# Driverless tote-lifting robot

**Who and why**
- Warehouses where people still walk between racks and picking stations with totes.
- The robot takes a tote from a rack, carries it low and presents it at working height.

**Handling**
- Payload: 40 kg, tote included.
- Totes: standard 600 x 400 mm; some sites use totes up to 650 x 450 mm.
- Racks and stations hold one tote per bay on two cantilever arms, up to 60 mm deep. The gap between the arms is 300 mm. The floor below is clear over a width of 700 mm and for 150 mm past the tote's far end.
- Height of the tote's underside: 400 to 800 mm on the arms, under 350 mm when travelling.
- Lifting speed 0.4 m/s, driving speed 2 m/s.

**Size and site**
- At most 1,100 mm long, 600 mm wide and 1,100 mm high, in any position.
- Turns on the spot in a 1.3 m aisle.
- Mass under 100 kg.
- Dry, dusty indoor floors with ramps up to 4 %.
- Follows the floor codes already laid.
- Eight hours on one charge, 48 V system.
- Existing charging docks touch the back of the robot with two sprung contacts, 52 mm apart and 58 mm above the floor.

**Safety**
- Shares aisles with people: driverless truck rules (ISO 3691-4).
- Finger gaps of 25 mm at moving parts (ISO 13854).
- Withstands a full tote set down wrongly on any part that locates it (400 N), and a 200 N push by hand on anything that stands out.

**Business**
- 400 robots a year, a middle-priced product.
- Built by a small maker of warehouse machinery. Only small moulds pay off; nothing the size of the body may need an expensive tool.
- Service by one fitter, with hand tools and a hoist.

The designer's answer:

Positions are in mm from the floor under the middle of the axle: x to the right, y rearward, z up.

## 1. Keep the tote above the wheels
The payload weighs 40 x 9.81 = 392 N. A counterbalanced truck would hold the 650 mm tote ahead of its body, which leaves 450 mm for mast, wheels and battery. Instead, a low body drives under the rack, and two forks reach forward over its deck. The tote's middle then lies at y 8 to 33, between the castors at y -263 and 262.

Lifting posts on both sides of the tote need about 450 + 2 x 100 = 650 mm, over the width limit. One column behind the tote fits. At 980 mm tall it gives a 600 mm stroke without telescoping: fork top 298 to 898. The battery lies across the front, against the column's weight.

## 2. Keep the drive wheels loaded
A steered wheel needs room for an arc. Two coaxial drive wheels turn the robot about its axle, and the furthest tail corner sweeps 2 x √(564² + 139²) = 1,162 mm.

Six wheels on a rigid frame would unload the drive wheels at a ramp's foot. Springs give a fixed force, whatever the tote weighs. So each drive wheel shares a rocker with a front castor. The pin is 55 mm ahead of the axle and 208 mm behind the castor's swivel, so the wheel takes about 208/263 = 79 % of the rocker's load, empty or laden. The rocker swings 3 degrees each way, or 5.2 %.

- **Torque needed:** on a 4 % ramp, 120 kg needs 47 N, plus about 24 N rolling. That is 71 x 0.08 / 2 = 2.8 Nm a wheel.
- **Torque available:** a 200 W servo gives 0.64 x 10 x 0.95 = 6 Nm through a 10:1 planetary gearbox. 2 m/s is 240 rpm, or 2,400 at the motor, which turns at up to 3,000.
- **Bearing:** the wheel runs on a double-row 3005 bearing, 13 mm inboard of the tyre's middle. The gearbox delivers torque and carries little wheel load.

## 3. Lift the tote from one side
The long tote's middle is 400 mm ahead of the rails, which gives 157 Nm, or about 175 with the forks. Four ball blocks on two size 15 rails take it. At 116 mm spacing each sees 175 / 0.116 / 2 = 754 N, small for this size.

A chain wants oil beside open totes; a steel-corded HTD 5M belt runs dry. Its 30-tooth pulley moves it 150 mm a turn.

- **Force needed:** 40 kg and about 8 kg of carriage and forks make 471 N.
- **Force available:** a 400 W servo gives 1.27 x 15 x 0.9 / 0.0239 = 717 N. The drive limits its peak to 1,000 N, below what 16 clamped belt teeth bear.
- **Holding:** the 2 Nm brake holds 2 x 15 / 0.0239 = 1,255 N, before gearbox friction helps.

The column is a 100 mm wide extrusion with rail seats milled in its back wall. Slots in its sides let the carriage out; felt narrows these to 7 mm against fingers and dust.

Each fork is an extrusion 42 x 25, with a 20 mm rib under its rear 373 mm. If one fork takes the whole tote, the root sees 392 x 0.325 = 127 Nm. The rib's depth and its two extra screws reduce the pull on each top M4 screw from about 3.0 to 1.1 kN. The forks measure 236 mm over both. At 256 mm their screw heads would pass the rack's arms at 20 mm, too close for a finger.

## 4. Catch and locate the tote
Flared pads centre the tote. Rows of holes set their lower edges 455, 429 or 403 mm apart. The pads are 23 mm wide and end at z 314; at 34 mm they would reach z 322, only 18 mm under the rack's lowest arms. The front stop sits on a perforated strip, 610 to 710 mm from the back stops. The strip's head lies 34 mm off the middle; at 51 mm it would leave a finger only 9 mm beside the right fork.

A full tote on that stop bends the strip most at a row of holes: 400 x 219.5 / 501 = 175 MPa in 8 mm S355. At 6 mm it would be 311 MPa. Guides and strip stand on the frame through windows in the covers, because plastic would creep under their screws.

## 5. Build the body without large tools
- **Frame:** 6 mm S235 webs, laser-cut, folded and welded to a base plate. The threads in the webs' tabs are tapped after welding. The yoke for the mast ends the weldment, so a cutter reaches its seats from behind.
- **Covers:** 3 mm ABS, vacuum formed with at least 2.5 degrees of draft, then routed. A body-sized injection mould doesn't pay at 400 a year.
- **Small plastic cups and hood:** injection moulded in small tools.
- **Rockers, carriage, fork brackets, motor plate:** milled 6061. Bearing seats share a set-up with the gearbox register.
- **Column, forks, face cover, back stops:** 6063 extrusions, sawn and machined.
- **Axles and pins:** turned C45.
- **Tyres:** TPU moulded onto turned hubs.
- **Bought:** motors, gearboxes, rails, belt, bearings, castors, battery, scanners, safety edges and electronics.

## 6. People, power and leads
Safety scanners at front and tail brake the robot, and hollow safety edges run round it, except at the wheels. The front edge gives 6.5 mm. At 0.08 m/s the robot needs 0.08 x 60 + 80² / (2 x 2,700) = 6.0 mm, so the edges alone suit only that speed.

The 48 V, 20 Ah battery feeds three servo drives through a contactor and fuses. A converter supplies 24 V. A camera above the wheel motors looks down between them and reads the floor codes through a hole in the base. Motor leads have slack at the rockers. Nothing electric rides on the forks, so the lift needs no cable chain. Mast and tail leads pass a bulkhead in grommets.

## 7. Assembly and service
1. Weld the frame, ream the pivot brackets, mill the yoke, tap, paint.
2. Fit the rear castors and the electrics on the base.
3. Build each wheel drive aside, slide it in from the side, then fit its shim and circlip.
4. Build the whole lift on the bench and tension its belt. Lower it onto the yoke's ledges and fit six M8 screws.
5. Fit the tail, electronics tray, battery and its lid, then the front sensors.
6. Fit the bumpers, lower the rear cover and then the front one, and add guides, strip and forks.

For work on the lift, the forks, the deck's guides and strip, and the covers come off first. With the tail cover and six screws off too, and its leads unplugged, the mast lifts out in one piece.

## 8. Check against the brief
- **Payload 40 kg:** to be tested; rails, belt, motor and brake have margin on paper.
- **Totes:** 600 x 400 met, with 1.5 mm a side at the closest setting. 650 x 450 met with only 2.5 mm a side at the pads; it must come down within 2 degrees of straight.
- **Rack:** met. The forks measure 236, or 240 over the screw heads at their roots, in a gap of 300. The guides reach z 314, under arms at 340. The front stop ends at most 138 past a 600 mm tote, where 150 is clear, and the robot's 503 fits the clear width of 700.
- **Heights:** met, 298 to 898, against under 350 when travelling and 400 to 800 on the arms.
- **Length, width, height:** met. 969 of 1,100 with the stop furthest forward, 503 of 600 over the bumpers, 994 of 1,100 over the back stops on the upper buffer.
- **Aisle 1.3 m:** met, 1,162.
- **Mass under 100 kg:** estimated at 80 kg, or 85 with the larger battery, before ballast; to be weighed.
- **2 m/s:** met by motor speed. Stopping at 0.55 friction with half the weight on the drive wheels takes 2² / (2 x 2.7) = 0.7 m plus reaction; to be tested.
- **0.4 m/s lift:** met in mid-stroke, at 0.4 / 0.15 x 60 x 15 = 2,400 of the motor's 3,000 rpm. The lowest 100 mm run at 0.1 m/s to protect feet.
- **4 % ramp:** met. The tail drops at most 322 x 0.04 = 13 of its 26 mm clearance.
- **Eight hours:** missed in steady driving, else to be tested. 960 Wh / 8 h = 120 W, of which electronics may take 82 W. Steady driving at 2 m/s needs another 24 x 2 = 48 W and the drives' losses, so eight hours depend on pauses. It needs a 30 Ah battery, about 5 kg heavier and in a larger bay, which has to be worked out: 1,440 / 8 = 180 W leaves 50 W for losses, to be tested with an aged battery too.
- **Dock contacts:** met in position, 52 apart at z 58. They lie 27 mm ahead of the tail bumper's nose, so the docks' contacts must stand out further than that, over the bumper. The buyer has to say how far they do; if it is less, the robot's contacts must move rearward. Then to be tested.
- **Finger gaps:** 25 mm from tote to guide posts, until the lower buffer is squeezed, 30 mm from the forks to the rack's arms, 26 mm from the guides to the lowest of these arms, and 26 mm from the right fork to the strip's head. That leaves the robot 5 mm to stray at the rack, to be tested, and the short guides must still catch every tote in a trial. Missed beside the column, where the fork brackets pass 2 mm away and the back stops 10 mm, in front of it, where the tote's end passes its face at 5 mm and its cap at 4 mm, at the wheel arches, 7 mm from the tyres, and where the tote closes in on its pads and front stop, though there the drive raises it again once the forks lose 60 N; these places need a risk assessment. The brackets need soft wedges that push fingers off the column, and the wheels side covers. The back stops must reach 21 mm further forward to hold the tote 25 mm off the cap; the front stop's place and the lift's loads then have to be worked out again. The wedges' slope and height have to be worked out, as the lowered brackets end only 42 mm over the leads in the wells; so has a mount for the side covers that bears a 200 N push and still lets the drives slide out.
- **400 N on what locates the tote:** met by the front stop's strip, which sees 175 MPa and yields at 355; its bracket, the guides and the back stops are to be tested. **200 N by hand:** strength to be tested; missed for tipping. At the column's top it gives 200 x 0.98 = 196 Nm. Sideways, at most 80 x 9.81 x 0.22 = 173 Nm holds the empty robot, and less where the castors stand closer in; backward, over the rear castors once reversing has swung them forward, about 80 x 9.81 x 0.18 = 141 Nm. Wheels and castors set wider, and ballast at the front, have to be worked out, within 600 mm and 100 kg.
- **ISO 3691-4, floor codes, dust, service by one fitter:** to be tested.
- **Cost and tooling:** not costed, so whether the price is a middle one has to be worked out; the body's large covers need only forming tools.

Weak spots: there is one belt and no fall arrest. The carriage needs a drop-tested catch that grips a rail when the belt fails; its trigger and its place in the column have to be worked out. The column's long side slots cost stiffness, so the forks' sag under load has to be measured. The wells beside the column stay open and drain through the base. The mast hides a strip beside it from the rear scanner, so only the bumpers guard that; the safety controller holds each start backward to 0.08 m/s until the robot has crossed it.

## 9. Falling totes, trapped fingers, tipping
The model below still lacks the changes that section 8 asks for. They hold up its release.

design.py (build123d, millimetres) builds the pieces and their assembly, and ends with product, the parts list, where each made piece names the folder of its shop programs. Its other words: bodies: what moves as one, the first standing still; joins: how the copies of a body hold; joints: a tree, each at 0 in the pose drawn; stops: copies that meet at the end of a range; couples: gears, screws, belts and cables; rolls: how it runs on the floor; cables: drawn only; order: each copy with the way it comes from, and how far; show: about six seconds of the product at work; along: threaded on before the wire is fixed; carries: the load of its use; yearly: how many are made in a year; spec: the ratings, loads, sizes and flows of such a product; drives: what moves each axis; tools: tool points with their payload. Part 1 of 5:

FILE: design.py
"""Autonomous mobile lifting robot: a tote carrier with two drive wheels, one column and two fork arms."""

import math
from functools import cache

from build123d import *

# The front is -y. The origin is on the floor, under the middle of the axle.

# ---- Covers
BODY_W, BODY_L, BODY_R = 484, 684, 80  # at the covers' lower rim
RIM_Z, SHELF_Z, DECK_Z = 46, 173, 212
WALL, EDGE_R, SEAM = 3, 6, 2
DRAFT = 2.5  # to leave the forming tool
DECK_FRONT, DECK_R = -238, 22
FACET_X, FACET_Y, FACET_Z = 80, -317, 155  # the bevel along the shelf's front edge
WELL_X, WELL_Y, WELL_Z, WELL_DRAFT = 146, -14, 186, 6
ARCH_R = 87
NOTCH_X, NOTCH_Z = 56, 143  # for the laser
WINDOW_W, WINDOW_H, WINDOW_Z = 136, 60, 97  # for the depth camera
LENS_X, LENS_Y, LENS_Z, LENS_SLANT, LENS_LAP = 131, -266, 67, 14, 9
VENT_L, VENT_H, VENT_PITCH, VENT_COUNT, VENT_ROWS, VENT_TILT = 44, 3, 56, 6, (188, 197), 30
SOUND_X, SOUND_Z, SOUND_D, SOUND_MID_D = 16, 57, 6.5, 4.5
STOP_X, STOP_Z, STOP_CUP_D, STOP_FLOOR, STOP_H = 176, 122, 50, -323, 25  # the button stands 8 proud of the cup's rim, and latches within 5
SWITCH_Y, SWITCH_Z, SWITCH_CUP_D, SWITCH_FLOOR = 144, 160, 60, -200
ISOLATOR_Y, RESET_Y, SWITCH_CUP_GAP = SWITCH_Y + 9, SWITCH_Y - 17, 1
MOULD_DRAFT = 0.012  # 0.7 degrees
CUP_WALL, PANEL_HOLE, GLUE_GAP = 2.5, 22.3, 0.1  # 22.3: IEC 60947-5-1 mounting hole
HOUSING_W, HOUSING_Y, HOUSING_Z, HOUSING_R, HOUSING_DRAFT = 122, 174, 231, 8, 3
TOWER_GAP_X, TOWER_GAP_Y, HATCH_X, HATCH_Y = 103, 308, 50, 186  # the covers end a finger's width short of the fork brackets' way
SHELF_SCREW, WELL_SCREW = (158, -256), (80, 282)
LIMITER_D, LIMITER_PROUD, COVER_HOLE = 8, 1.6, 10  # each screw seats on a sleeve, round which the cover has 1 of float
COVER_WASHER_D, COVER_WASHER_T, CUSHION_T = 16, 1.5, 2  # its washer squeezes a rubber one by a fifth, which clamps the cover and seals the hole
SEAL_LAP, SEAL_T, SEAL_X, SEAL_STEM = 8, 2, 163, 3  # a sponge rubber T is squeezed into the seam across the well, and laps both covers from below
EAR_W, EAR_TOP, GRIP_W, GRIP_Z, GRIP_FINGER, GRIP_SQUEEZE = 24, 68, 16, (52, 77), 5, (0.6, 1.2)  # rubber forks inside the skirts go down over ears of the frame
EAR_SIDE_Y, EAR_FRONT_X, EAR_REAR_X = (-160, 183), 90, 125
HOOD_GAP = 2  # between the camera's hood and the cover
UNDER_DECK, SPACER_T, SPACER_R, SPACER_GAP = DECK_Z - WALL, 4, 3.5, 1.5
SEAT_Z = UNDER_DECK + SPACER_T  # what stands on the deck stands on a spacer on the frame, clear of the plastic
BUMPER_T, BUMPER_R, BUMPER_END, BUMPER_SLOT_X, BUMPER_SLOT_W, BUMPER_SLOT_H = 19.5, 6, 102, 33, 14, 5
TAIL_BUMPER_T, BUMPER_WALL, TAPE_T = 36, 2, 2.5  # hollow, with the contact strip in the nose: front and corners give 6.5, the tail 23
CARRIER_H, CARRIER_D, CARRIER_BACK, CARRIER_LIP, CARRIER_MOUTH = 14, 6.5, 1.5, 1.2, 7  # the C rail that holds a bumper's foot

# ---- Frame
BASE_Z, BASE_T, WEB_T, BEND_R = 26, 6, 6, 6
FLOOR = BASE_Z + BASE_T
BASE_INSET = 13  # from the covers' rim
BASE_X, BASE_Y, BASE_R = BODY_W / 2 - BASE_INSET, BODY_L / 2 - BASE_INSET, BODY_R - BASE_INSET
TAIL_X, TAIL_Y, DRAINS, DRAIN_D = 100, 436, ((76, 318), (76, 404)), 10  # the base plate under the column; the wells for the fork brackets drain through it
RAIL_T, RAIL_TOP, REAR_RAIL_X, TAPE_LEAD_X, TAPE_LEAD_Y, TAPE_LEAD_D = 3, 45, 146, 60, 112, 5.5
RAIL_MID = (BASE_Z + RAIL_TOP) / 2
WHEEL_GAP_X, WHEEL_GAP_Y, CAMERA_HOLE = 174, 76, 72
SIDE_X, SIDE_TOP, FRONT_Y, MID_Y, REAR_Y = 160, 164, -203, -69, 110  # inner faces
FRONT_TOP, MID_TOP, REAR_TOP, WINDOW_FOOT, WINDOW_TOP = 146, 156, 174, 58, 122
WAY_W, WAY_H, WAY_R, WAY_Z, WAY_X, WAY_Y = 48, 68, 10, 86, (130, 40), 152  # cable ways in the rear web and the mast webs
INNER_WAY_Z, MOTOR_WAY_X, MOTOR_WAY_Y, MOTOR_WAY_Z = 74, 34, 88, 115  # the lift's motor is drawn off its gearbox into notches of the rear web and the tray
MAST_WEB_X, TOWER_TOP, BACK_T, BACK_TOP = 94, 156, 15, 176  # the webs stand 26 from the fork brackets; ISO 13854 asks 25 for a finger
YOKE_T, YOKE_LEG, YOKE_BAR, YOKE_LAP, LEDGE_Z, YOKE_SCREW_Z = 12, 20, 10, 4, 44, (58, 92, 126)  # the mast's back plate stands on the yoke's ledges, and is screwed to its legs
BULKHEAD_Y, BULKHEAD_TOP, BULKHEAD_WAY_D = 300, 180, 66  # parts the wells from the electrics; the rear cover overhangs it by 5
PORT_D, PORT_BORE, PORT_X, PORT_Z, WEB_PORT_Z = 25, 19, 64, 52, 124  # grommets in the bulkhead and in the mast webs
CLAMP_Y, CLAMP_W, CLAMP_SCREW = 416, 10, 20  # a clamp in each well grips the tail's leads
TAIL_FRONT, TAIL_BACK, TAIL_TOP, TAIL_SCREW_Y, TAIL_SCREW_Z = 346, 525, 76, (360, 410), 58  # the tail cover: the tips of its arms, the inside of its rear wall, and its top
TUBE_W, TUBE_WALL, TUBE_R, TUBE_VENT_D, GUSSET_X = 25, 3, 4, 10, 26  # a cross tube and two gussets take the strip's moment to the side webs
FRONT_CASTER, REAR_CASTER = (125, -263), (162, 262)
CASTER_H, CASTER_D, CASTER_W, CASTER_TRAIL, CASTER_PLATE, CASTER_PITCH, CASTER_HOLE = 100, 75, 25, 20, 60, 46, 122
SHEET_T = 3  # stand, switch bracket, bulkhead and ears
SWITCH_BRACKET_Y, SWITCH_BRACKET_TOP, SWITCH_BRACKET_RIB = (117, 180), 182, 25
STAND_X, STAND_Y, STAND_FOOT = 60, -266, 45
GROMMET_AT, GROMMET_D = (0, STAND_Y, 57), 14
PILLAR_L, PILLAR_X, PILLAR_Y, PILLAR_THREAD = 100, 150, (42, 98), 10
TRAY_T, TRAY_Z, TRAY_X, TRAY_Y = 4, FLOOR + PILLAR_L, 156, (-20, 104)
BATTERY_W, BATTERY_L, BATTERY_H, BATTERY_PLUG_X, BATTERY_GRIP_X = 314, 128, 146, -118, 45
FOAM_L, FOAM_W, FOAM_T, FOAM_GAP, FOAM_X = 80, 18, 4, 3, 88  # foam pads hold the battery, and take up what the weldment strays
BATTERY_Y, LID_Z = (FRONT_Y + MID_Y) / 2, FLOOR + BATTERY_H + FOAM_GAP
LID_X, LID_Y, LID_T, LID_HOLE, LID_WASHER_D, LID_WASHER_T = 190, (BATTERY_Y - 60, BATTERY_Y + 60), 4, 7.5, 15, 2  # thick washers bridge the wide holes, DIN 7349
LID_SCREWS = [(x, BATTERY_Y + y) for x in (-182, 182) for y in (-50, 50)]
BOARD_L, BOARD_W, BOARD_T, BOARD_INSET, STANDOFF_L, STANDOFF_HOLE = 160, 100, 1.6, 5, 10, 4.2
BOARD_HOLES = [(sx * (BOARD_L / 2 - BOARD_INSET), sy * (BOARD_W / 2 - BOARD_INSET)) for sx in (-1, 0, 1) for sy in (-1, 1)]
BOARD_Y, BOARD_Z = BATTERY_Y - 10, LID_Z + STANDOFF_L
# the board's sockets: the edge that each looks out of, and its place along it
BOARD_SOCKETS = {"safety": ("rear", -60), "ring light": ("rear", -45), "upper sensor": ("rear", -30), "lower sensor": ("rear", -15), "computer": ("rear", 21), "drives": ("rear", 42), "supply": ("rear", 60),
                 "left lamp": ("front", -57), "sounder": ("front", -18), "right lamp": ("front", 57), "battery": ("left", -2.5)}

# ---- Wheels
WHEEL_D, WHEEL_W, TRACK = 160, 40, 440
AXLE_Z, WHEEL_IN, WHEEL_OUT = WHEEL_D / 2, (TRACK - WHEEL_W) / 2, (TRACK + WHEEL_W) / 2
DISC_D, DISC_T, DISC_PCD = 124, 3, 108
HUB_D, HUB_RIM, HUB_WEB, HUB_PILOT, HUB_PCD, HUB_SINK = 148, 6, 10, 30, 46, 5.5
# ---- Drives
FLANGE, SPIGOT_D, SPIGOT_H, FLANGE_PCD, SHAFT_D, SHAFT_L, KEY_W, KEY_TOP = 60, 50, 3, 70, 14, 30, 5, 9  # 60 servo flange, DIN 6885 key
MOTOR_FLANGE_T, MOTOR_SHAFT_L, BRAKE_L, ENCODER_L, PLUG_H = 8, 30, 24, 16, 12
WHEEL_GEAR_L, WHEEL_MOTOR_L, WHEEL_RATIO = 70, 60, 10
# Each rocker is a bogie for a drive wheel and a front castor. The drive wheels carry half of the weight, with or without a tote.
# The pivot is lower than it lies ahead of the axle, so that a tyre slips before it can lift its castor.
PIVOT_Y, PIVOT_Z, ROCKER_SWING = -55, 47, 3  # the swing follows the foot of a 5 % ramp
ROCKER_X, ROCKER_T, ROCKER_TOP, ROCKER_NOSE, ROCKER_HEEL, ROCKER_TAIL_Z, ROCKER_END = 176, 22, 126, -268, -216, (54, 66), 114
ROCKER_OUT, ROCKER_MID = ROCKER_X + ROCKER_T, ROCKER_X + ROCKER_T / 2
GEAR_X, BOSS_D, BOSS_LIP = 192, 84, 2  # the gearbox's face lies in a pocket, the bearing in a boss inside the wheel
BEARING_BORE, BEARING_D, BEARING_W, BEARING_SPLIT, RING_W, RING_BORE = 25, 47, 16, 32, 4, 42  # 3005
BEARING_X = GEAR_X + SPIGOT_H + RING_W
BOSS_X = BEARING_X + BEARING_W + BOSS_LIP
AXLE_X, AXLE_FLANGE_D, AXLE_FLANGE_T, AXLE_PILOT_L, CLIP_W, CLIP_GROOVE = 195.5, 60, 8, 5, 1.2, 23.9  # DIN 471 25
PIN_D, PIN_FIT, PIN_HEAD_D, PIN_HEAD_T, PIN_CLIP_W, PIN_GROOVE = 16, 0.04, 20, 3, 1, 15.2  # DIN 471 16
BUSH_D, BUSH_L, BUSH_FLANGE_D, BUSH_FLANGE_T, BRACKET_L = 20, 16, 24, 2, 42
SHIM_D, SHIM_T = 22, 0.5  # DIN 988, picked from 0.2 to 0.8 to leave the rocker 0.1 to 0.2 of end play
BRACKET_W, BRACKET_X = 2 * (PIVOT_Z - FLOOR), WHEEL_GAP_X - BRACKET_L
CASTER_ARM_SCREWS = [(ROCKER_MID + 1, y) for y in (ROCKER_NOSE + 12, ROCKER_HEEL - 12)]
LIMIT_Y, LIMIT_D, LIMIT_HEAD_D, LIMIT_HEAD_T, LIMIT_FLATS, RUBBER_D = 100, 10, 22, 6, 19, 20  # the stop at the rocker's tail
LEAD = 0.5  # lead-in chamfers

# ---- Column
MAST_X, MAST_FRONT, MAST_BACK, MAST_TOP, CAP_T = 50, 338, 433, 980, 8
COLUMN_FOOT, COLUMN_TOP, FACE_FOOT, FACE_STRIP_X, FACE_T = LEDGE_Z, MAST_TOP - CAP_T, 239, 31, 3.5
SLOT_Y, SLOT_W, SLOT_Z, FELT_T = 384, 11, (70, 910), 2  # the felt leaves a gap of 7, against fingers and dust
SIGHT_Y, SIGHT_Z, SIGHT_D, SIGHT_PLUG_D = 366, 194, 19, 24  # a plugged hole in the left leg, through which the belt's tension is checked
# inside the column
LEG_T, LEG_Y, LEG_BOSS_X, HOOK_Y, SEAT_Y, SEAT_STOCK, CHANNEL_X, CHANNEL_Y = 4, 342, 39.5, (356, 360), 416, 2, 14, 427
CAP_PORTS = [(s * 44, y) for s in (-1, 1) for y in (367, 426)]
GUIDE_X, GUIDE_W, GUIDE_Z, GUIDE_PITCH, GUIDE_HOLES, GUIDE_SINK = 22, 15, 65, 60, 14, 5.3  # size 15 profile rail
SEAT_X = (-GUIDE_X - GUIDE_W / 2 - 0.5, GUIDE_X + GUIDE_W / 2)  # both seats are milled in one cut; the right rail lies against its shoulder
BLOCK_W, BLOCK_L, BLOCK_H, BLOCK_PITCH, BLOCK_SINK = 34, 61, 28, 26, 4.5
TOWER_SCREW_Z, TOWER_DOWEL_Z, TOWER_SINK = (56, 110, 164), (76, 134), 6.5
DOWEL_D, DOWEL_L, DOWEL_TIGHT, DOWEL_EASY = 5, 20, 4.98, 5.05
PULLEY_TEETH, BELT_PITCH, BELT_W, BELT_T, BELT_Y, PULLEY_W, PULLEY_FLANGE_D = 30, 5, 20, 1.6, 364, 25, 54  # HTD 5M
PULLEY_R, PULLEY_Z, IDLER_Z = 23.3, 148, 938
LIFT_GEAR_L, LIFT_MOTOR_L, LIFT_RATIO = 84, 82, 15
PLATE_Y, PLATE_T, PLATE_SCREW_X, PLATE_SCREW_Z, PLATE_BOSS_D, PLATE_LIP = 330, 12, 44.5, (60, 115, 170, 215), 56, 1.5
CLIP_X, CLIP_Z, LEAD_SLOT_L, LEAD_SLOT_W = 10, (160, 320, 480, 620), 20, 7
TENSION_TRAVEL, TENSION_SINK_W, TENSION_SINK, WASHER_T = 4, 13, 5, 1.6
HEAD_X, HEAD_Y = SEAT_X[1] - 0.3, 379  # the stop block and the idler block lie between the seats' shoulders
IDLER_BLOCK_H, IDLER_SCREW_Z, STOP_BLOCK_H, JACK_X, JACK_Y, JACK_L = 38, 956, 16, 13, 406, 20
IDLER_BORE, IDLER_BEARING_D, IDLER_BEARING_W, IDLER_SPLIT, IDLER_COLLAR_D, IDLER_SEAT_D, IDLER_SEAT_L = 12, 28, 8, 17.1, 17, 14, 30  # 6001
BUFFER_D, BUFFER_L, BUFFER_Y, TONGUE_X = 20, 15, 388, 12
JAW_W, JAW_H, JAW_SCREW_X, JAW_SCREW_Z, JAW_SINK, JAW_GROOVES = 15, 84, 15.5, (10, 30), 4.2, 16
JAW_GROOVE_W, JAW_GROOVE_DEPTH, JAW_GROOVE_R, JAW_GROOVE_EASE = 3.2, 2.2, 1.5, 0.45  # HTD 5M: the tooth is 2.06 high, R1.49, with root fillets of R0.43
KEEPER_T, KEEPER_SQUEEZE, KEEPER_SCREW_Y, KEEPER_GROOVES = 5, 0.2, 12.8, (0, 4, 11, 15)
FLAG_T, FLAG_L, FLAG_H, FLAG_PITCH = 8, 27, 120, 24

# ---- Carriage and forks
FORK_Z, FORK_LOW, STROKE = 480, 298, 600  # even on the buffer, the tote stays 25 over the guide posts and the strip, and the ribs 36 over the deck
OVERTRAVEL, SLOW_ZONES = 5, (100, 30)  # the buffers stand so far beyond the stroke; a sensor slows the lift so far before each end, the lower one while a foot still has 130
LIFT_RANGE = (FORK_LOW - FORK_Z, FORK_LOW + STROKE - FORK_Z)
LIFT_STOPS = (LIFT_RANGE[0] - OVERTRAVEL, LIFT_RANGE[1] + OVERTRAVEL)
FORK_X, FORK_W, FORK_H, FORK_TIP, FORK_ROOT, FORK_CAP_T = 97, 42, 25, -256, 333, 4  # the screw heads at the roots pass the rack's arms at 30
RIB_H, RIB_END = 20, -40
FORK_PORT, RIB_SCREW_Y = (15, 6.5), (-20, 130, 280)
ROOT_T, CHEEK_X, CHEEK_T, CHEEK_BACK, CHEEK_H = 20, 52, 16, 398, 190
CARRIAGE_H, CARRIAGE_T, CARRIAGE_DROP = 180, 8, 11  # its top lies so far under the forks'
CARRIAGE_X, CHEEK_GROOVE_W = CHEEK_X + 8, CARRIAGE_T + 0.1  # the carriage's edges sit in grooves of the fork brackets
CARRIAGE_Z = FORK_Z - CARRIAGE_DROP - CARRIAGE_H / 2
CHEEK_SCREW_Z = [CARRIAGE_Z + k * dz for dz in (20, 55, 80) for k in (-1, 1)]
SPARE_SCREW_Z = (FORK_Z - FORK_H / 2, FORK_Z - FORK_H - 2)
BLOCK_Z, JAW_Z = (CARRIAGE_Z - 58, CARRIAGE_Z + 58), CARRIAGE_Z + 48
TONGUE_L, STOP_BLOCK_Z = CARRIAGE_Z + LIFT_STOPS[0] - CARRIAGE_H / 2 - FLOOR - BUFFER_L, CARRIAGE_Z + LIFT_STOPS[1] + CARRIAGE_H / 2 + BUFFER_L
IDLER_BLOCK_Z = STOP_BLOCK_Z + STOP_BLOCK_H + TENSION_TRAVEL
BACKSTOP_X, BACKSTOP_W, BACKSTOP_H, BACKSTOP_PORT, BACKSTOP_CAP_T = 89, 58, 82, 15, 9

# ---- Tote guides on the deck
POST_X, POST_T, POST_W, POST_TOP, POST_FOOT_L, POST_FOOT_T, POST_SCREW = 170, 12, 72, 268, 26, 6, (189, 27)
POST_SPARE_Z = (228, 244)
POST_SPACER_Y, POST_PAD_W, POST_PAD_T = 33, 7, 1.2  # a rubber pad under each post clamps both covers at their seam
ARM_W, ARM_T, ARM_Z, ARM_OUT, ARM_SCREW_Y = 42, 12, 252, 243, 11
ARM_PITCH, ARM_SETTINGS = 13, 3  # the uprights stand 462 apart as drawn, or 436, or 410 for a tote that is 400 wide at its foot
FLARE_Z, FLARE_L, FLARE_T, FLARE = 294, 21, 7, 45
PAD_L, PAD_W, PAD_T, PAD_SCREW = 106, 23, 5, 15  # the pads end 26 under the rack's lowest arms
STRIP_X, STRIP_Z, STRIP_REAR, STRIP_FRONT, STRIP_HOLE_X, STRIP_HOLE_Y, STRIP_PITCH, STRIP_HOLES = 28, 255, -48, -320, 20, -62, 20, 7
STRIP_POST_Y, STRIP_FOOT_Y, STRIP_ARM_Y, STRIP_FOOT_SCREW, STRIP_SCREW_Y = -64, -23, -172, (16, -33), (-82, -102)
STRIP_T, STRIP_POST_T, STRIP_TIP_T, STRIP_FOOT_T, STRIP_BRACKET_R = 8, 16, 8, 12, 7
STRIP_TAB_X, SPACER_X, SPACER_Y = 40, 24, (-56, -25)
STOPPER_X, STOPPER_W, STOPPER_Y, STOPPER_L, STOPPER_H, STOPPER_KNEE, STOPPER_TIP = 34, 32, -385, 28, 68, 34, 7  # 26 from the right fork

# ---- Sensors and electrics: (x, y) of each unit, and the half distance of its screws but for the laser
LASER_W, LASER_FRONT, LASER_BACK, LASER_BASE_TOP, LASER_Y, LASER_TOP, LASER_CAP_D, LASER_NECK_D = 108, -334, -241, 180, -287, 223, 94, 70
LASER_SCREWS = [(x, y) for x in (-38, 38) for y in (-322, -288)]
LASER_SOCKET_X, LASER_SOCKET_Z, LASER_SOCKET_D, LASER_SOCKET_L, LASER_PLUG_GAP = 14, 158, 12, 12, 3  # M12
DEPTH_W, DEPTH_H, DEPTH_SCREW_X, HOOD_SCREW_X, HOOD_BOSS_D, HOOD_BOSS_L = 90, 25, 22.5, 52, 9.5, 8
DRIVES, DRIVE_SCREW = [(-74, 72, 0), (74, 72, 0), (0, 206, 90)], 61
CONTACTOR, CONTACTOR_SCREW = (-136, 170), 30
PRECHARGE, PRECHARGE_SCREW = (-162, 134), 22
FUSE, FUSE_SCREW = (-166, BATTERY_Y), 26  # on the battery's lid
BUSBAR, BUSBAR_SCREW = (-63, 230), 39
CHOPPER, CHOPPER_SCREW = (63, 224), 45
CONVERTER, CONVERTER_SCREW = (164, 156), 54
RELEASE_Z, RELEASE_SCREW, STOP_BOX_Z, STOP_BOX_SCREW, STOP_BOX_H = 660, 27, 760, 37, 44  # on the column's back, at hand height: the brakes' release and the second stop button
BRAKE_TERMINAL, SHORTING_RELAY, BRIDGE_UNIT_SCREW = (REAR_CASTER[0], 221), REAR_CASTER, 40  # on the right castor bridge
REAR_SENSOR_Y, REAR_SENSOR_W, REAR_SENSOR_SCREW = 488, 76, 26  # on the tail cover; it scans 140 over the floor
SPEAKER, SPEAKER_SCREW = (0, -305), 32
RING_SCREW = 44
COMPUTER, COMPUTER_SCREW = (85, 46), 55
SAFETY, SAFETY_SCREW = (-85, 46), 55
CAMERA_SCREW = 19
TAB_T = 2  # the units' mounting tabs
LAMP_X, LAMP_Z = 141, 60
CONTACT_X, CONTACT_Z, CONTACT_D, CONTACT_T, CONTACT_STEM, CONTACT_THREAD = 26, 58, 18, 5, 25, 16  # in the tail cover's rear wall; a dock's sprung contacts reach them over the bumper
NUT_H, LUG_T = 5.2, 0.8
SLEEVE_BORE, SLEEVE_D, SLEEVE_FLANGE_D, SLEEVE_T = 6.2, 12, 18, 4

# ---- Threads: pitch, clearance hole, cap head, button head (diameter, height), countersunk head, key
PITCH = {3: 0.5, 4: 0.7, 5: 0.8, 6: 1.0, 8: 1.25}
CLEAR = {3: 3.4, 4: 4.5, 5: 5.5, 6: 6.6, 8: 9}
CAP_HEAD = {3: 5.5, 4: 7, 5: 8.5, 6: 10, 8: 13}
BUTTON_HEAD = {3: (5.7, 1.65), 4: (7.6, 2.2), 5: (9.5, 2.75), 6: (10.5, 3.3), 8: (14, 4.4)}
SINK = 2.24
KEY = {3: 2.5, 4: 3, 5: 4, 6: 5, 8: 6}

X, Y, Z = Vector(1, 0, 0), Vector(0, 1, 0), Vector(0, 0, 1)
SIDES = (-1, 1)
ADD, CUT, KEEP = Mode.ADD, Mode.SUBTRACT, Mode.INTERSECT
SECTION = {"x": Plane.YZ, "y": Plane.XZ, "z": Plane.XY}


# ================================================================ features
def outline(corners, plane=Plane.XY):
    """A sketch from corners (u, v) or (u, v, radius)."""
    with BuildSketch(mode=Mode.PRIVATE) as sketch:
        Polygon(*[c[:2] for c in corners], align=None)
        for u, v, radius in (c for c in corners if len(c) > 2 and c[2]):
            fillet(sketch.vertices().sort_by_distance((u, v, 0))[0], radius)
    return plane * sketch.sketch


def oblong(u0, u1, v0, v1, radius=0):
    return [(u0, v0, radius), (u1, v0, radius), (u1, v1, radius), (u0, v1, radius)]


def both_sides(half):
    """An outline that is symmetric about u = 0, from its right half."""
    return [*half, *[(-c[0], *c[1:]) for c in reversed(half)]]


def prism(axis, corners, start, end, mode=ADD):
    """Extrudes an outline along x (corners in y, z), y (x, z) or z (x, y)."""
    way = {"x": X, "y": Y, "z": Z}[axis]
    extrude(outline(corners, SECTION[axis]).moved(Location(way * start)), amount=end - start, dir=way, mode=mode)


def block(x0, x1, y0, y1, z0, z1, mode=ADD):
    with Locations(((x0 + x1) / 2, (y0 + y1) / 2, (z0 + z1) / 2)):
        Box(abs(x1 - x0), abs(y1 - y0), abs(z1 - z0), mode=mode)


def rounds(points, way, d, length, mode=ADD):
    with Locations(*[Plane(p, z_dir=way) for p in points]):
        Cylinder(d / 2, length, align=(Align.CENTER, Align.CENTER, Align.MIN), mode=mode)


def drafted(points, way, d, length, widens=1):
    with Locations(*[Plane(p, z_dir=way) for p in points]):
        Cone(d / 2, d / 2 + widens * length * MOULD_DRAFT, length, align=(Align.CENTER, Align.CENTER, Align.MIN))


def turned(profile, mode=ADD):
    """Revolves (diameter, z) corners about z."""
    revolve(outline([(c[0] / 2, *c[1:]) for c in profile], Plane.XZ), Axis.Z, mode=mode)


def bores(points, way, profile):
    """Cuts the same stepped hole, (diameter, depth) from its mouth on, at each point."""
    with BuildPart(mode=Mode.PRIVATE) as tool:
        turned([(0, profile[0][1]), *profile, *([(0, profile[-1][1])] if profile[-1][0] else [])])
    add([Plane(p, z_dir=way).location * tool.part for p in points], mode=CUT)


def holes(points, way, d, depth):
    rounds(points, way, d, depth, CUT)


def tapped(points, way, m, depth):
    """Blind threads, with the tap drill three pitches deeper."""
    core, deep = m - PITCH[m], depth + 3 * PITCH[m]
    bores(points, way, [(m, 0), (m, depth), (core, depth), (core, deep), (0, deep + 0.3 * core)])


def blind(points, way, d, depth):
    bores(points, way, [(d, 0), (d, depth), (0, depth + 0.3 * d)])


def countersunk(points, way, m, depth):
    bores(points, way, [(SINK * m, 0), (CLEAR[m], (SINK * m - CLEAR[m]) / 2), (CLEAR[m], depth)])


def counterbored(points, way, m, sink, depth):
    bores(points, way, [(2 * m, 0), (2 * m, sink), (CLEAR[m], sink), (CLEAR[m], depth)])


def folded(axis, path, t, radius, start, end):
    """Sheet along a path with square bends. The path is one face; the metal lies to its left."""
    points = [Vector(*p) for p in path]
    ways = [(b - a).normalized() for a, b in zip(points, points[1:])]
    left = [Vector(-w.Y, w.X) * t for w in ways]
    inner = [None, *[a.cross(b).Z < 0 for a, b in zip(ways, ways[1:])], None]
    far = [points[0] + left[0], *[p + a + b for p, a, b in zip(points[1:], left, left[1:])], points[-1] + left[-1]]
    near_side = [(p.X, p.Y, 0 if k is None else radius + t * (not k)) for p, k in zip(points, inner)]
    far_side = [(p.X, p.Y, 0 if k is None else radius + t * k) for p, k in zip(far, inner)]
    prism(axis, near_side + far_side[::-1], start, end)


def circle_of(pcd, count, first=0, z=0):
    return [(pcd / 2 * math.cos(a), pcd / 2 * math.sin(a), z) for a in (math.radians(first + 360 * k / count) for k in range(count))]


def pair(place, half, z, turn=0):
    """The two screw places of a unit."""
    return [(place[0] + s * half * (not turn), place[1] + s * half * bool(turn), z) for s in SIDES]


def mirrored(x, y, z):
    return [(s * x, y, z) for s in SIDES]


def left_hand(right):
    with BuildPart() as part:
        add(right)
        mirror(about=Plane.YZ, mode=Mode.REPLACE)
    return part.part


# ================================================================ covers
def lean(z):
    """How far the covers' wall has leaned in at that height."""
    return (z - RIM_Z) * math.tan(math.radians(DRAFT))


@cache
def skin(inset=0.0):
    """The body's outside, or the room that lies so far inside it. It runs on below the rim."""
    foot = RIM_Z - 26
    grow = -lean(foot) - inset
    x, y, r = BODY_W / 2 + grow, BODY_L / 2 + grow, BODY_R + grow
    front, edge_r = DECK_FRONT - lean(SHELF_Z) - grow, max(EDGE_R - inset, 1)
    with BuildPart() as deck:
        extrude(outline(both_sides([(x, front, DECK_R + grow), (x, y, r)]), Plane.XY.offset(foot)), amount=DECK_Z - inset - foot, taper=DRAFT)
        with BuildPart(mode=CUT) as well:
            floor = outline(oblong(-WELL_X - inset, WELL_X + inset, WELL_Y - inset, BODY_L, 10 + inset), Plane.XY.offset(WELL_Z - inset))
            extrude(floor, amount=40, taper=-WELL_DRAFT)
            fillet(well.edges().group_by(Axis.Z)[0], WALL + inset)
        brink = [e for e in deck.edges() if e.bounding_box().min.Z > WELL_Z - inset - 0.1 and e.bounding_box().min.Y > BODY_L / 2 - 12 - inset and abs((e @ 0.5).X) < WELL_X + 8]
        fillet({*deck.faces().sort_by(Axis.Z)[-1].edges(), *brink}, edge_r)
    with BuildPart() as body:
        extrude(outline(oblong(-x, x, -y, y, r), Plane.XY.offset(foot)), amount=SHELF_Z - inset - foot, taper=DRAFT)
        nose = -BODY_L / 2 + lean(FACET_Z)
        slope = (SHELF_Z - FACET_Z) / (FACET_Y - nose)
        drop = inset * math.hypot(1, slope)
        facet = [(nose - 10, FACET_Z - 10 * slope - drop), (FACET_Y + 10, SHELF_Z + 10 * slope - drop), (nose - 10, DECK_Z)]
        for s in SIDES:
            ramp = (Vector(0, -slope, 1).normalized() + X * s).normalized()  # the bevel runs out at 45 degrees
            with BuildPart(mode=CUT):
                prism("x", facet, s * NOTCH_X, s * BODY_W)
                split(bisect_by=Plane(Vector(s * (FACET_X + 4), FACET_Y, SHELF_Z) - ramp * inset, z_dir=ramp))
        fillet([e for e in body.edges() if e.bounding_box().min.Z > NOTCH_Z], edge_r)
        add(deck.part)
    return body.part


def wheel_arches():
    block(-BODY_W, BODY_W, -ARCH_R, ARCH_R, 0, AXLE_Z, CUT)
    holes([(-BODY_W, 0, AXLE_Z)], X, 2 * ARCH_R, 2 * BODY_W)


def lens_gap(grow=0.0):
    """The opening for a corner lens, seen from the front."""
    edge = BODY_W / 2 + 10
    return [(LENS_X - LENS_SLANT - grow, RIM_Z), (edge, RIM_Z), (edge, LENS_Z + grow), (LENS_X - grow, LENS_Z + grow, 5)]


NOTCH = oblong(-NOTCH_X, NOTCH_X, -BODY_L / 2 - 10, LASER_BACK + 1, 4.5)
WINDOW = oblong(-WINDOW_W / 2, WINDOW_W / 2, WINDOW_Z - WINDOW_H / 2, WINDOW_Z + WINDOW_H / 2, 4.5)
HATCH = both_sides([(HATCH_X, HATCH_Y, 6), (HATCH_X, TOWER_GAP_Y), (TOWER_GAP_X, TOWER_GAP_Y, 4.5), (TOWER_GAP_X, BODY_L / 2 + 10)])
STRIP_SPACER, POST_SPACER = (-SPACER_X, SPACER_X, *SPACER_Y), (POST_X + POST_PAD_W + 2, POST_X + POST_FOOT_L, -POST_SPACER_Y, POST_SPACER_Y)
STRIP_WINDOW, POST_WINDOW = (oblong(x0 - SPACER_GAP, x1 + SPACER_GAP, y0 - SPACER_GAP, y1 + SPACER_GAP, SPACER_R + SPACER_GAP) for x0, x1, y0, y1 in (STRIP_SPACER, POST_SPACER))
POST_WINDOWS = [[(s * x, s * y, r) for x, y, r in POST_WINDOW] for s in SIDES]
# Forming leaves the wall uneven: it is skimmed to size round the sleeves and under the feet on the deck
LAND_D, STRIP_LAND = 20, oblong(-STRIP_X - 4, STRIP_X + 4, STRIP_POST_Y - 4, STRIP_FOOT_Y + 4, 9)
POST_LANDS = [oblong(*sorted((s * (POST_X - 4), s * (POST_X + POST_FOOT_L + 4))), -POST_W / 2 - 4, POST_W / 2 + 4, 9) for s in SIDES]
HOUSING_CORNERS = [oblong(*sorted((s * MAST_X, s * (MAST_X + 24))), TOWER_GAP_Y, PLATE_Y + 12, 8.5) for s in SIDES]
VENTS = [((k - (VENT_COUNT - 1) / 2) * VENT_PITCH, z) for z in VENT_ROWS for k in range(VENT_COUNT)]
VENT_WAY = Vector(0, -math.cos(math.radians(VENT_TILT)), math.sin(math.radians(VENT_TILT)))
POST_SCREWS = [(s * POST_SCREW[0], k * POST_SCREW[1]) for s in SIDES for k in SIDES]


def make_front_cover():
    with BuildPart() as part:
        add(skin())
        add(skin(WALL), mode=CUT)
        block(-BODY_W, BODY_W, -BODY_L, -SEAM / 2, RIM_Z, HOUSING_Z, KEEP)
        wheel_arches()
        prism("z", NOTCH, NOTCH_Z, DECK_Z, CUT)
        prism("y", WINDOW, -BODY_L, FACET_Y, CUT)
        for s in SIDES:
            prism("y", [(s * c[0], *c[1:]) for c in lens_gap()], -BODY_L, LENS_Y, CUT)
        holes([(STOP_X, -BODY_L, STOP_Z)], Y, STOP_CUP_D, BODY_L + STOP_FLOOR + 10)
        holes(mirrored(SOUND_X, -BODY_L / 2, SOUND_Z), Y, SOUND_D, 10)
        holes([(0, -BODY_L / 2, SOUND_Z)], Y, SOUND_MID_D, 10)
        with BuildSketch(*[Plane((x, DECK_FRONT, z), x_dir=X, z_dir=VENT_WAY) for x, z in VENTS]):
            SlotOverall(VENT_L, VENT_H)
        extrude(amount=7, both=True, mode=CUT)
        for window in (STRIP_WINDOW, *POST_WINDOWS):
            prism("z", window, DECK_Z - 2 * WALL, DECK_Z, CUT)
        holes(mirrored(*SHELF_SCREW, SHELF_Z), -Z, COVER_HOLE, WALL)
    return part.part


def make_rear_cover():
    with BuildPart() as part:
        add(skin())
        add(skin(WALL), mode=CUT)
        block(-BODY_W, BODY_W, SEAM / 2, BODY_L, RIM_Z, HOUSING_Z, KEEP)
        wheel_arches()
        prism("z", HATCH, 0, DECK_Z, CUT)
        holes([(-BODY_W / 2, SWITCH_Y, SWITCH_Z)], X, SWITCH_CUP_D - 2 * CUP_WALL, 14)
        for window in POST_WINDOWS:
            prism("z", window, DECK_Z - 2 * WALL, DECK_Z, CUT)
        holes(mirrored(*WELL_SCREW, WELL_Z), -Z, COVER_HOLE, WALL)
    return part.part


def make_seam_seal():
    """Glued to the rear cover; the front cover squeezes its stem by a third, and comes down on its other lip."""
    with BuildPart() as part:
        for top, foot, x, front, back in ((0, WALL, POST_X, SEAM / 2 - SEAL_STEM, SEAM / 2), (WALL, WALL + SEAL_T, SEAL_X, -SEAL_LAP, SEAL_LAP)):
            with BuildPart():
                block(-x, x, front, back, SHELF_Z, HOUSING_Z)
                add(skin(top), mode=KEEP)
                add(skin(foot), mode=CUT)
    return part.part


def make_skirt_grip():
    """Its back is glued inside a skirt, and its slot grips an ear. +y points outward from the base plate's edge."""
    (low, high), inner, outer = GRIP_Z, GRIP_SQUEEZE[0] - SHEET_T, -GRIP_SQUEEZE[1]
    back = [(BASE_INSET - WALL - GLUE_GAP - lean(z), z) for z in GRIP_Z]
    with BuildPart() as part:
        prism("x", [*back, (inner - GRIP_FINGER, high, 3), (inner - GRIP_FINGER, low), (inner - 3, low), (inner, low + 5), (inner, EAR_TOP + 3, 0.5), (outer, EAR_TOP + 3, 0.5), (outer, low + 5), (outer + 4, low)],
              -GRIP_W / 2, GRIP_W / 2)
    return part.part


def housing_form(inset=0.0, below=0):
    """The foot housing's outside, or its inside; it runs on behind its rear edge."""
    grow = below * math.tan(math.radians(HOUSING_DRAFT)) - inset
    with BuildPart() as part:
        plan = oblong(-HOUSING_W / 2 - grow, HOUSING_W / 2 + grow, HOUSING_Y - grow, PLATE_Y + 20, HOUSING_R + grow)
        extrude(outline(plan, Plane.XY.offset(WELL_Z - below)), amount=HOUSING_Z - WELL_Z + below - inset, taper=HOUSING_DRAFT)
        fillet(part.edges().group_by(Axis.Z)[-1], 5 - inset)
    return part.part


def make_foot_housing():
    with BuildPart() as part:
        add(housing_form())
        add(housing_form(WALL), mode=CUT)
        block(-BODY_W, BODY_W, 0, PLATE_Y - 0.5, WELL_Z + 2 * GLUE_GAP, HOUSING_Z, KEEP)
        for corner in HOUSING_CORNERS:
            prism("z", corner, WELL_Z, HOUSING_Z, CUT)
    return part.part


def cup(at, way, d, depth):
    """A cup that lies flush in a cover's wall, with a rim that is glued on from inside. at: the middle of its floor."""
    with BuildPart(mode=Mode.PRIVATE) as rim:
        rounds([Vector(at) - way * WALL], way, d + 8, depth + WALL)
        add(skin(WALL + GLUE_GAP), mode=KEEP)
        add(skin(WALL + CUP_WALL), mode=CUT)
    with BuildPart(mode=Mode.PRIVATE) as collar:
        drafted([Vector(at) - way * WALL], way, d - 2 * GLUE_GAP, depth + WALL, -1)
        add(skin(), mode=KEEP)
        add(skin(WALL + CUP_WALL), mode=CUT)
    taper, bore = 2 * depth * MOULD_DRAFT, d - 2 * CUP_WALL
    drafted([Vector(at) - way * WALL], way, d - taper, depth + WALL)
    add(skin(WALL + CUP_WALL), mode=KEEP)
    add(collar.part)
    add(rim.part)
    bores([Vector(at) + way * depth], -way, [(bore, 0), (bore - taper, depth - 1.5), (bore - taper - 3, depth)])


def make_stop_cup():
    with BuildPart() as part:
        cup((STOP_X, STOP_FLOOR, STOP_Z), -Y, STOP_CUP_D, 28)
        holes([(STOP_X, STOP_FLOOR, STOP_Z)], Y, PANEL_HOLE, WALL)
    return part.part


def switch_holes(x):
    holes([(x, ISOLATOR_Y, SWITCH_Z)], X, PANEL_HOLE, WALL)
    holes([(x, RESET_Y, SWITCH_Z)], X, RESET_D + 0.3, WALL)


def make_switch_cup():
    """Stays on the frame with its switches, close behind the cover's hole, so that the rear cover comes off without wires."""
    floor, depth = Vector(SWITCH_FLOOR, SWITCH_Y, SWITCH_Z), 36
    taper, bore = 2 * depth * MOULD_DRAFT, SWITCH_CUP_D - 2 * CUP_WALL
    with BuildPart() as part:
        drafted([floor + X * WALL], -X, SWITCH_CUP_D - taper, depth + WALL)
        add(skin(WALL + SWITCH_CUP_GAP), mode=KEEP)
        bores([floor - X * depth], X, [(bore, 0), (bore - taper, depth - 1.5), (bore - taper - 3, depth)])
        switch_holes(SWITCH_FLOOR)
    return part.part


LAMP_Y = -BODY_L / 2 + 8


@cache
def make_right_lens():
    with BuildPart() as part:
        add(skin(1))
        prism("y", lens_gap(-0.3), -BODY_L, LENS_Y - 0.3, KEEP)
        with BuildPart() as lap:  # glued to the cover's inside
            add(skin(WALL + GLUE_GAP))
            block(LENS_X - LENS_SLANT - LENS_LAP, BODY_W, -BODY_L, LENS_Y + LENS_LAP, RIM_Z, LENS_Z + LENS_LAP, KEEP)
        add(skin(WALL + CUP_WALL), mode=CUT)
        block(LAMP_X - 18, LAMP_X + 18, LAMP_Y - 4, LAMP_Y, RIM_Z, LAMP_Z + 7)  # the lamp's seat
    return part.part


def make_left_lens():
    return left_hand(make_right_lens())


def make_camera_hood():
    throat, mouth = STAND_Y - DEPTH_H, -BODY_L / 2 + lean(WINDOW_Z + WINDOW_H / 2) + WALL + HOOD_GAP
    with BuildPart() as part:
        drafted(mirrored(HOOD_SCREW_X, STAND_Y, WINDOW_Z), -Y, HOOD_BOSS_D, HOOD_BOSS_L)
        for grow, mode in ((CUP_WALL, ADD), (0, CUT)):
            ends = [(mouth, WINDOW_W - 1, WINDOW_H - 1), (throat, DEPTH_W + 1.6, DEPTH_H + 1.6), (STAND_Y, DEPTH_W + 1, DEPTH_H + 1)]
            loft([outline(oblong(-w / 2 - grow, w / 2 + grow, WINDOW_Z - h / 2 - grow, WINDOW_Z + h / 2 + grow), Plane.XZ.offset(-y)) for y, w, h in ends], ruled=True, mode=mode)
        holes(mirrored(HOOD_SCREW_X, STAND_Y, WINDOW_Z), -Y, 5, HOOD_BOSS_L)
    return part.part


# ================================================================ frame
CASTERS = [(s * x, y) for x, y in (FRONT_CASTER, REAR_CASTER) for s in SIDES]
CASTER_SCREWS = [(sx * CASTER_PITCH / 2, sy * CASTER_PITCH / 2) for sx in SIDES for sy in SIDES]
STAND_SCREWS = mirrored(40, STAND_Y + STAND_FOOT - 10, FLOOR)
UNIT_SCREWS = {
    "drive": [p for x, y, turn in DRIVES for p in pair((x, y), DRIVE_SCREW, FLOOR, turn)],
    "contactor": pair(CONTACTOR, CONTACTOR_SCREW, FLOOR),
    "precharge": pair(PRECHARGE, PRECHARGE_SCREW, FLOOR),
    "busbar": pair(BUSBAR, BUSBAR_SCREW, FLOOR, 90),
    "chopper": pair(CHOPPER, CHOPPER_SCREW, FLOOR, 90),
    "converter": pair(CONVERTER, CONVERTER_SCREW, FLOOR),
    "speaker": pair(SPEAKER, SPEAKER_SCREW, FLOOR),
    "ring": pair((0, 0), RING_SCREW, FLOOR),
    "clamp": mirrored(PORT_X + CLAMP_SCREW, CLAMP_Y, FLOOR),
}
TRAY_TOP, LID_TOP, BACK_FACE = TRAY_Z + TRAY_T, LID_Z + LID_T, MAST_BACK + BACK_T
TRAY_UNIT_SCREWS = pair(COMPUTER, COMPUTER_SCREW, TRAY_TOP) + pair(SAFETY, SAFETY_SCREW, TRAY_TOP) + pair((0, 0), CAMERA_SCREW, TRAY_TOP)
FUSE_SCREWS = pair(FUSE, FUSE_SCREW, LID_TOP, 90)
MAST_UNIT_SCREWS = [(0, MAST_BACK, z + k * half) for z, half in ((RELEASE_Z, RELEASE_SCREW), (STOP_BOX_Z, STOP_BOX_SCREW)) for k in SIDES]
BRIDGE_TOP = CASTER_H + WEB_T
BRIDGE_UNIT_SCREWS = pair(BRAKE_TERMINAL, BRIDGE_UNIT_SCREW, BRIDGE_TOP) + pair(SHORTING_RELAY, BRIDGE_UNIT_SCREW, BRIDGE_TOP)
REAR_SENSOR_HOLES = [(i * REAR_SENSOR_SCREW, k * REAR_SENSOR_SCREW, 0) for i in SIDES for k in SIDES]
REAR_SENSOR_SCREWS = [(x, REAR_SENSOR_Y + y, TAIL_TOP - RAIL_T) for x, y, _ in REAR_SENSOR_HOLES]
REAR_WAYS = sorted((s * x, z) for x, z in zip(WAY_X, (WAY_Z, INNER_WAY_Z)) for s in SIDES)
PORTS = [(k * PORT_X, BULKHEAD_Y, PORT_Z) for k in (-1, 0, 1)]
YOKE_Y, TUBE_Y, TUBE_Z = TAIL_Y - YOKE_T, MID_Y + WEB_T + TUBE_W / 2, MID_TOP - TUBE_W / 2
PILLARS = [p for y in PILLAR_Y for p in mirrored(PILLAR_X, y, FLOOR)]
BRACKET_FRONT, BRACKET_TOP = PIVOT_Y - BRACKET_W / 2, FLOOR + BRACKET_W


def cable_way(u, grow=0.0, v=WAY_Z):
    return oblong(u - WAY_W / 2 - grow, u + WAY_W / 2 + grow, v - WAY_H / 2 - grow, v + WAY_H / 2 + grow, WAY_R + grow)


def make_base_plate():
    with BuildPart() as part:
        prism("z", both_sides([(BASE_X, -BASE_Y, BASE_R), (BASE_X, -WHEEL_GAP_Y, 3), (WHEEL_GAP_X, -WHEEL_GAP_Y, 3), (WHEEL_GAP_X, WHEEL_GAP_Y, 3), (BASE_X, WHEEL_GAP_Y, 3),
                               (BASE_X, BASE_Y, BASE_R), (TAIL_X, BASE_Y, 3), (TAIL_X, TAIL_Y, 3)]), BASE_Z, FLOOR)
        holes([(x, y, FLOOR) for x, y in CASTERS], -Z, CASTER_HOLE, BASE_T)
        holes([(0, 0, FLOOR)], -Z, CAMERA_HOLE, BASE_T)
        holes([p for x, y in DRAINS for p in mirrored(x, y, FLOOR)], -Z, DRAIN_D, BASE_T)
        holes([p for places in UNIT_SCREWS.values() for p in places], -Z, 4, BASE_T)
        holes(STAND_SCREWS + PILLARS, -Z, 5, BASE_T)
        holes([(0, BUFFER_Y, FLOOR)], -Z, 6, BASE_T)
        countersunk(mirrored(ROCKER_MID, LIMIT_Y, BASE_Z), Z, 6, BASE_T)
    return part.part


@cache
def make_right_side_web():
    """One tab carries the battery's lid, the other a guide post."""
    out, tab, (lid0, lid1), gap = SIDE_X + WEB_T, POST_W / 2 + 2, LID_Y, FLANGE / 2 + 10
    with BuildPart() as part:
        for top, reach, start, end in ((LID_Z, LID_X, FRONT_Y, PIVOT_Y), (UNDER_DECK, POST_SCREW[0] + 12, PIVOT_Y, REAR_Y)):
            folded("y", [(out, FLOOR), (out, top - WEB_T), (reach, top - WEB_T)], WEB_T, BEND_R, start, end)
        prism("x", [(FRONT_Y, FLOOR), (BRACKET_FRONT, FLOOR), (BRACKET_FRONT, BRACKET_TOP), (-gap, BRACKET_TOP), (-gap, TRAY_Z, 10), (gap, TRAY_Z, 10), (gap, FLOOR),  # the pivot bracket and the drive pass here
                    (REAR_Y, FLOOR), (REAR_Y, SIDE_TOP), (tab, SIDE_TOP, 6), (tab, DECK_Z), (-tab, DECK_Z), (-tab, SIDE_TOP, 6),
                    (lid1, SIDE_TOP, 4), (lid1, DECK_Z), (lid0, DECK_Z), (lid0, SIDE_TOP, 4), (FRONT_Y, SIDE_TOP)], 0, BODY_W, KEEP)
        prism("x", oblong(BATTERY_Y - 44, BATTERY_Y + 44, WINDOW_FOOT, WINDOW_TOP, 15), 0, BODY_W, CUT)
        holes([(SIDE_X, TUBE_Y, TUBE_Z)], X, TUBE_VENT_D, WEB_T)
        holes([(x, y, LID_Z) for x, y in LID_SCREWS if x > 0], -Z, 5, WEB_T)
        holes([(x, y, UNDER_DECK) for x, y in POST_SCREWS if x > 0], -Z, 6, WEB_T)
    return part.part


def make_left_side_web():
    return left_hand(make_right_side_web())

def make_front_web():
    under_shelf, tab_in, tab_out = SHELF_Z - WALL, SHELF_SCREW[0] - 16, SIDE_X + WEB_T
    with BuildPart() as part:
        folded("x", [(SHELF_SCREW[1] - 12, under_shelf - WEB_T), (FRONT_Y - WEB_T, under_shelf - WEB_T), (FRONT_Y - WEB_T, FLOOR)], WEB_T, BEND_R, -tab_out, tab_out)
        prism("y", oblong(-tab_in, tab_in, FRONT_TOP, DECK_Z, 6), -BODY_L, 0, CUT)
        prism("y", oblong(-72, 72, WINDOW_FOOT, WINDOW_TOP, 15), -BODY_L, 0, CUT)
        for s in SIDES:  # the castors swivel through these arches
            prism("y", oblong(s * FRONT_CASTER[0] - 28, s * FRONT_CASTER[0] + 28, 0, CASTER_D + 5, 15), -BODY_L, 0, CUT)
        holes(mirrored(*SHELF_SCREW, under_shelf), -Z, 6, WEB_T)
    return part.part


def make_middle_web():
    foot = BRACKET_X - 28  # room for the inner bush and the circlip
    with BuildPart() as part:
        folded("x", [(MID_Y + WEB_T, FLOOR), (MID_Y + WEB_T, UNDER_DECK - WEB_T), (STRIP_FOOT_Y, UNDER_DECK - WEB_T)], WEB_T, BEND_R, -SIDE_X, SIDE_X)
        prism("y", both_sides([(foot, FLOOR), (foot, BRACKET_TOP, 6), (SIDE_X, BRACKET_TOP), (SIDE_X, MID_TOP), (STRIP_TAB_X, MID_TOP, 6), (STRIP_TAB_X, DECK_Z)]), -BODY_L, 0, KEEP)
        for s in SIDES:
            prism("y", oblong(s * 50 - 36, s * 50 + 36, WINDOW_FOOT, WINDOW_TOP, 15), -BODY_L, 0, CUT)
        holes(mirrored(*STRIP_FOOT_SCREW, UNDER_DECK), -Z, 6, WEB_T)
    return part.part


def make_cross_tube():
    with BuildPart() as part:
        for half, radius, mode in ((TUBE_W / 2, TUBE_R, ADD), (TUBE_W / 2 - TUBE_WALL, TUBE_R - TUBE_WALL, CUT)):
            prism("x", oblong(-half, half, -half, half, radius), -SIDE_X, SIDE_X, mode)
    return part.part


def make_tab_gusset():
    """Stands on the cross tube, under the middle web's tab."""
    web, under, tip = MID_Y + WEB_T, UNDER_DECK - WEB_T, STRIP_FOOT_Y - 2
    with BuildPart() as part:
        prism("x", [(web, MID_TOP), (web + TUBE_W - 2, MID_TOP), (tip, under - WEB_T), (tip, under), (web + BEND_R, under), (web, under - BEND_R)], 0, WEB_T)
    return part.part


def make_rear_web():
    with BuildPart() as part:
        prism("y", both_sides([(SIDE_X + WEB_T, FLOOR), (SIDE_X + WEB_T, SIDE_TOP), (SIDE_X - 6, SIDE_TOP), (SIDE_X - 14, TRAY_TOP, 6), (MAST_WEB_X + 18, TRAY_TOP, 6), (MAST_WEB_X + 10, REAR_TOP, 4),
                               (MAST_WEB_X - 4, REAR_TOP, 4), (MAST_WEB_X - 12, TRAY_TOP, 6), (MOTOR_WAY_X, TRAY_TOP, 4), (MOTOR_WAY_X, MOTOR_WAY_Z, 10)]), REAR_Y, REAR_Y + WEB_T)
        for x, z in REAR_WAYS:
            prism("y", cable_way(x, v=z), 0, BODY_L, CUT)
    return part.part


@cache
def make_right_mast_web():
    under_well, top, tab, end = WELL_Z - WALL, REAR_TOP - 6, 14, YOKE_Y + YOKE_LAP
    parked = [z + LIFT_RANGE[0] for z in CHEEK_SCREW_Z if z + LIFT_RANGE[0] < TOWER_TOP]
    with BuildPart() as part:
        folded("y", [(WELL_SCREW[0] - 12, under_well - WEB_T), (MAST_WEB_X, under_well - WEB_T), (MAST_WEB_X, FLOOR)], WEB_T, BEND_R, REAR_Y + WEB_T, end)
        prism("x", [(REAR_Y + WEB_T, FLOOR), (end, FLOOR), (end, TOWER_TOP), (PLATE_Y + 14, TOWER_TOP, 10), (PLATE_Y - 10, top, 10), (WELL_SCREW[1] + tab, top, 2), (WELL_SCREW[1] + tab, DECK_Z),
                    (WELL_SCREW[1] - tab, DECK_Z), (WELL_SCREW[1] - tab, top, 2), (REAR_Y + WEB_T, top)], 0, BODY_W, KEEP)
        prism("x", cable_way(WAY_Y), 0, BODY_W, CUT)
        holes([(MAST_WEB_X, SLOT_Y, z) for z in parked], X, 10, WEB_T)  # a key reaches the lowered fork's screws
        holes([(MAST_WEB_X, SHORTING_RELAY[1], WEB_PORT_Z)], X, PORT_D, WEB_T)
        holes([(MAST_WEB_X, y, TAIL_SCREW_Z) for y in TAIL_SCREW_Y], X, 6, WEB_T)
        holes([(*WELL_SCREW, under_well)], -Z, 6, WEB_T)
    return part.part


def make_left_mast_web():
    return left_hand(make_right_mast_web())


TOWER_SCREWS = [p for z in TOWER_SCREW_Z for p in mirrored(GUIDE_X, BACK_FACE, z)]
TOWER_DOWELS = [(s * GUIDE_X, BACK_FACE, z) for s, z in zip(SIDES, TOWER_DOWEL_Z)]
YOKE_SCREWS = [p for z in YOKE_SCREW_Z for p in mirrored(MAST_WEB_X - YOKE_LEG / 2, BACK_FACE, z)]


def make_mast_yoke():
    """The rear end of the weldment: nothing stands behind it when its seats and their ledges are milled, square to the base."""
    inner = MAST_WEB_X - YOKE_LEG
    with BuildPart() as part:
        prism("y", both_sides([(MAST_WEB_X, FLOOR), (MAST_WEB_X, TOWER_TOP), (inner, TOWER_TOP, 6), (inner, FLOOR + YOKE_BAR, 2)]), YOKE_Y, TAIL_Y)
        block(-MAST_WEB_X, MAST_WEB_X, MAST_BACK, TAIL_Y, LEDGE_Z, TOWER_TOP, CUT)
        holes([(x, YOKE_Y, z) for x, _, z in YOKE_SCREWS], Y, 8, YOKE_T)
    return part.part


def make_mast_back_plate():
    """Dowelled to the column, and lifts out with it. One face bears on column and yoke; the tail's leads pass through the notches in its foot."""
    inner, outer, top = MAST_X + 2, MAST_WEB_X - YOKE_LEG - 2, PORT_Z + 12
    with BuildPart() as part:
        prism("y", both_sides([(inner, LEDGE_Z), (inner, top, 7), (outer, top, 7), (outer, LEDGE_Z), (MAST_WEB_X, LEDGE_Z), (MAST_WEB_X, TOWER_TOP - 12, 6), (MAST_X - 4, BACK_TOP, 6)]), MAST_BACK, BACK_FACE)
        counterbored(TOWER_SCREWS, -Y, 6, TOWER_SINK, BACK_T)
        holes(TOWER_DOWELS, -Y, DOWEL_TIGHT, BACK_T)
        holes(YOKE_SCREWS, -Y, CLEAR[8], BACK_T)
    return part.part


def make_bulkhead():
    """Welded tight to the base plate and the mast webs. The lift's gearbox comes down into its notch, under the foot housing."""
    with BuildPart() as part:
        prism("y", both_sides([(MAST_WEB_X, FLOOR), (MAST_WEB_X, BULKHEAD_TOP, 4), (BULKHEAD_WAY_D / 2, BULKHEAD_TOP, 4), (BULKHEAD_WAY_D / 2, PULLEY_Z)]), BULKHEAD_Y, BULKHEAD_Y + SHEET_T)
        holes([(0, BULKHEAD_Y, PULLEY_Z)], Y, BULKHEAD_WAY_D, SHEET_T)
        holes(PORTS, Y, PORT_D, SHEET_T)
    return part.part


def make_skirt_ear():
    with BuildPart() as part:
        prism("y", both_sides([(EAR_W / 2, FLOOR), (EAR_W / 2, EAR_TOP, 3)]), -SHEET_T, 0)
    return part.part


def make_caster_bridge():
    """Welded along its foot, and along one side to a mast web."""
    x, leg, back = REAR_CASTER[0] - MAST_WEB_X - WEB_T, -CASTER_HOLE / 2, CASTER_PLATE / 2 + 3
    with BuildPart() as part:
        folded("x", [(leg, FLOOR), (leg, CASTER_H), (back, CASTER_H)], WEB_T, BEND_R, -x, x)
        prism("z", both_sides([(x, leg - WEB_T), (x, back, 12)]), FLOOR, CASTER_H + WEB_T, KEEP)
        holes([(u, v, CASTER_H) for u, v in CASTER_SCREWS], Z, 6, WEB_T)
        holes([(u - REAR_CASTER[0], v - REAR_CASTER[1], z) for u, v, z in BRIDGE_UNIT_SCREWS], -Z, 4, WEB_T)
    return part.part
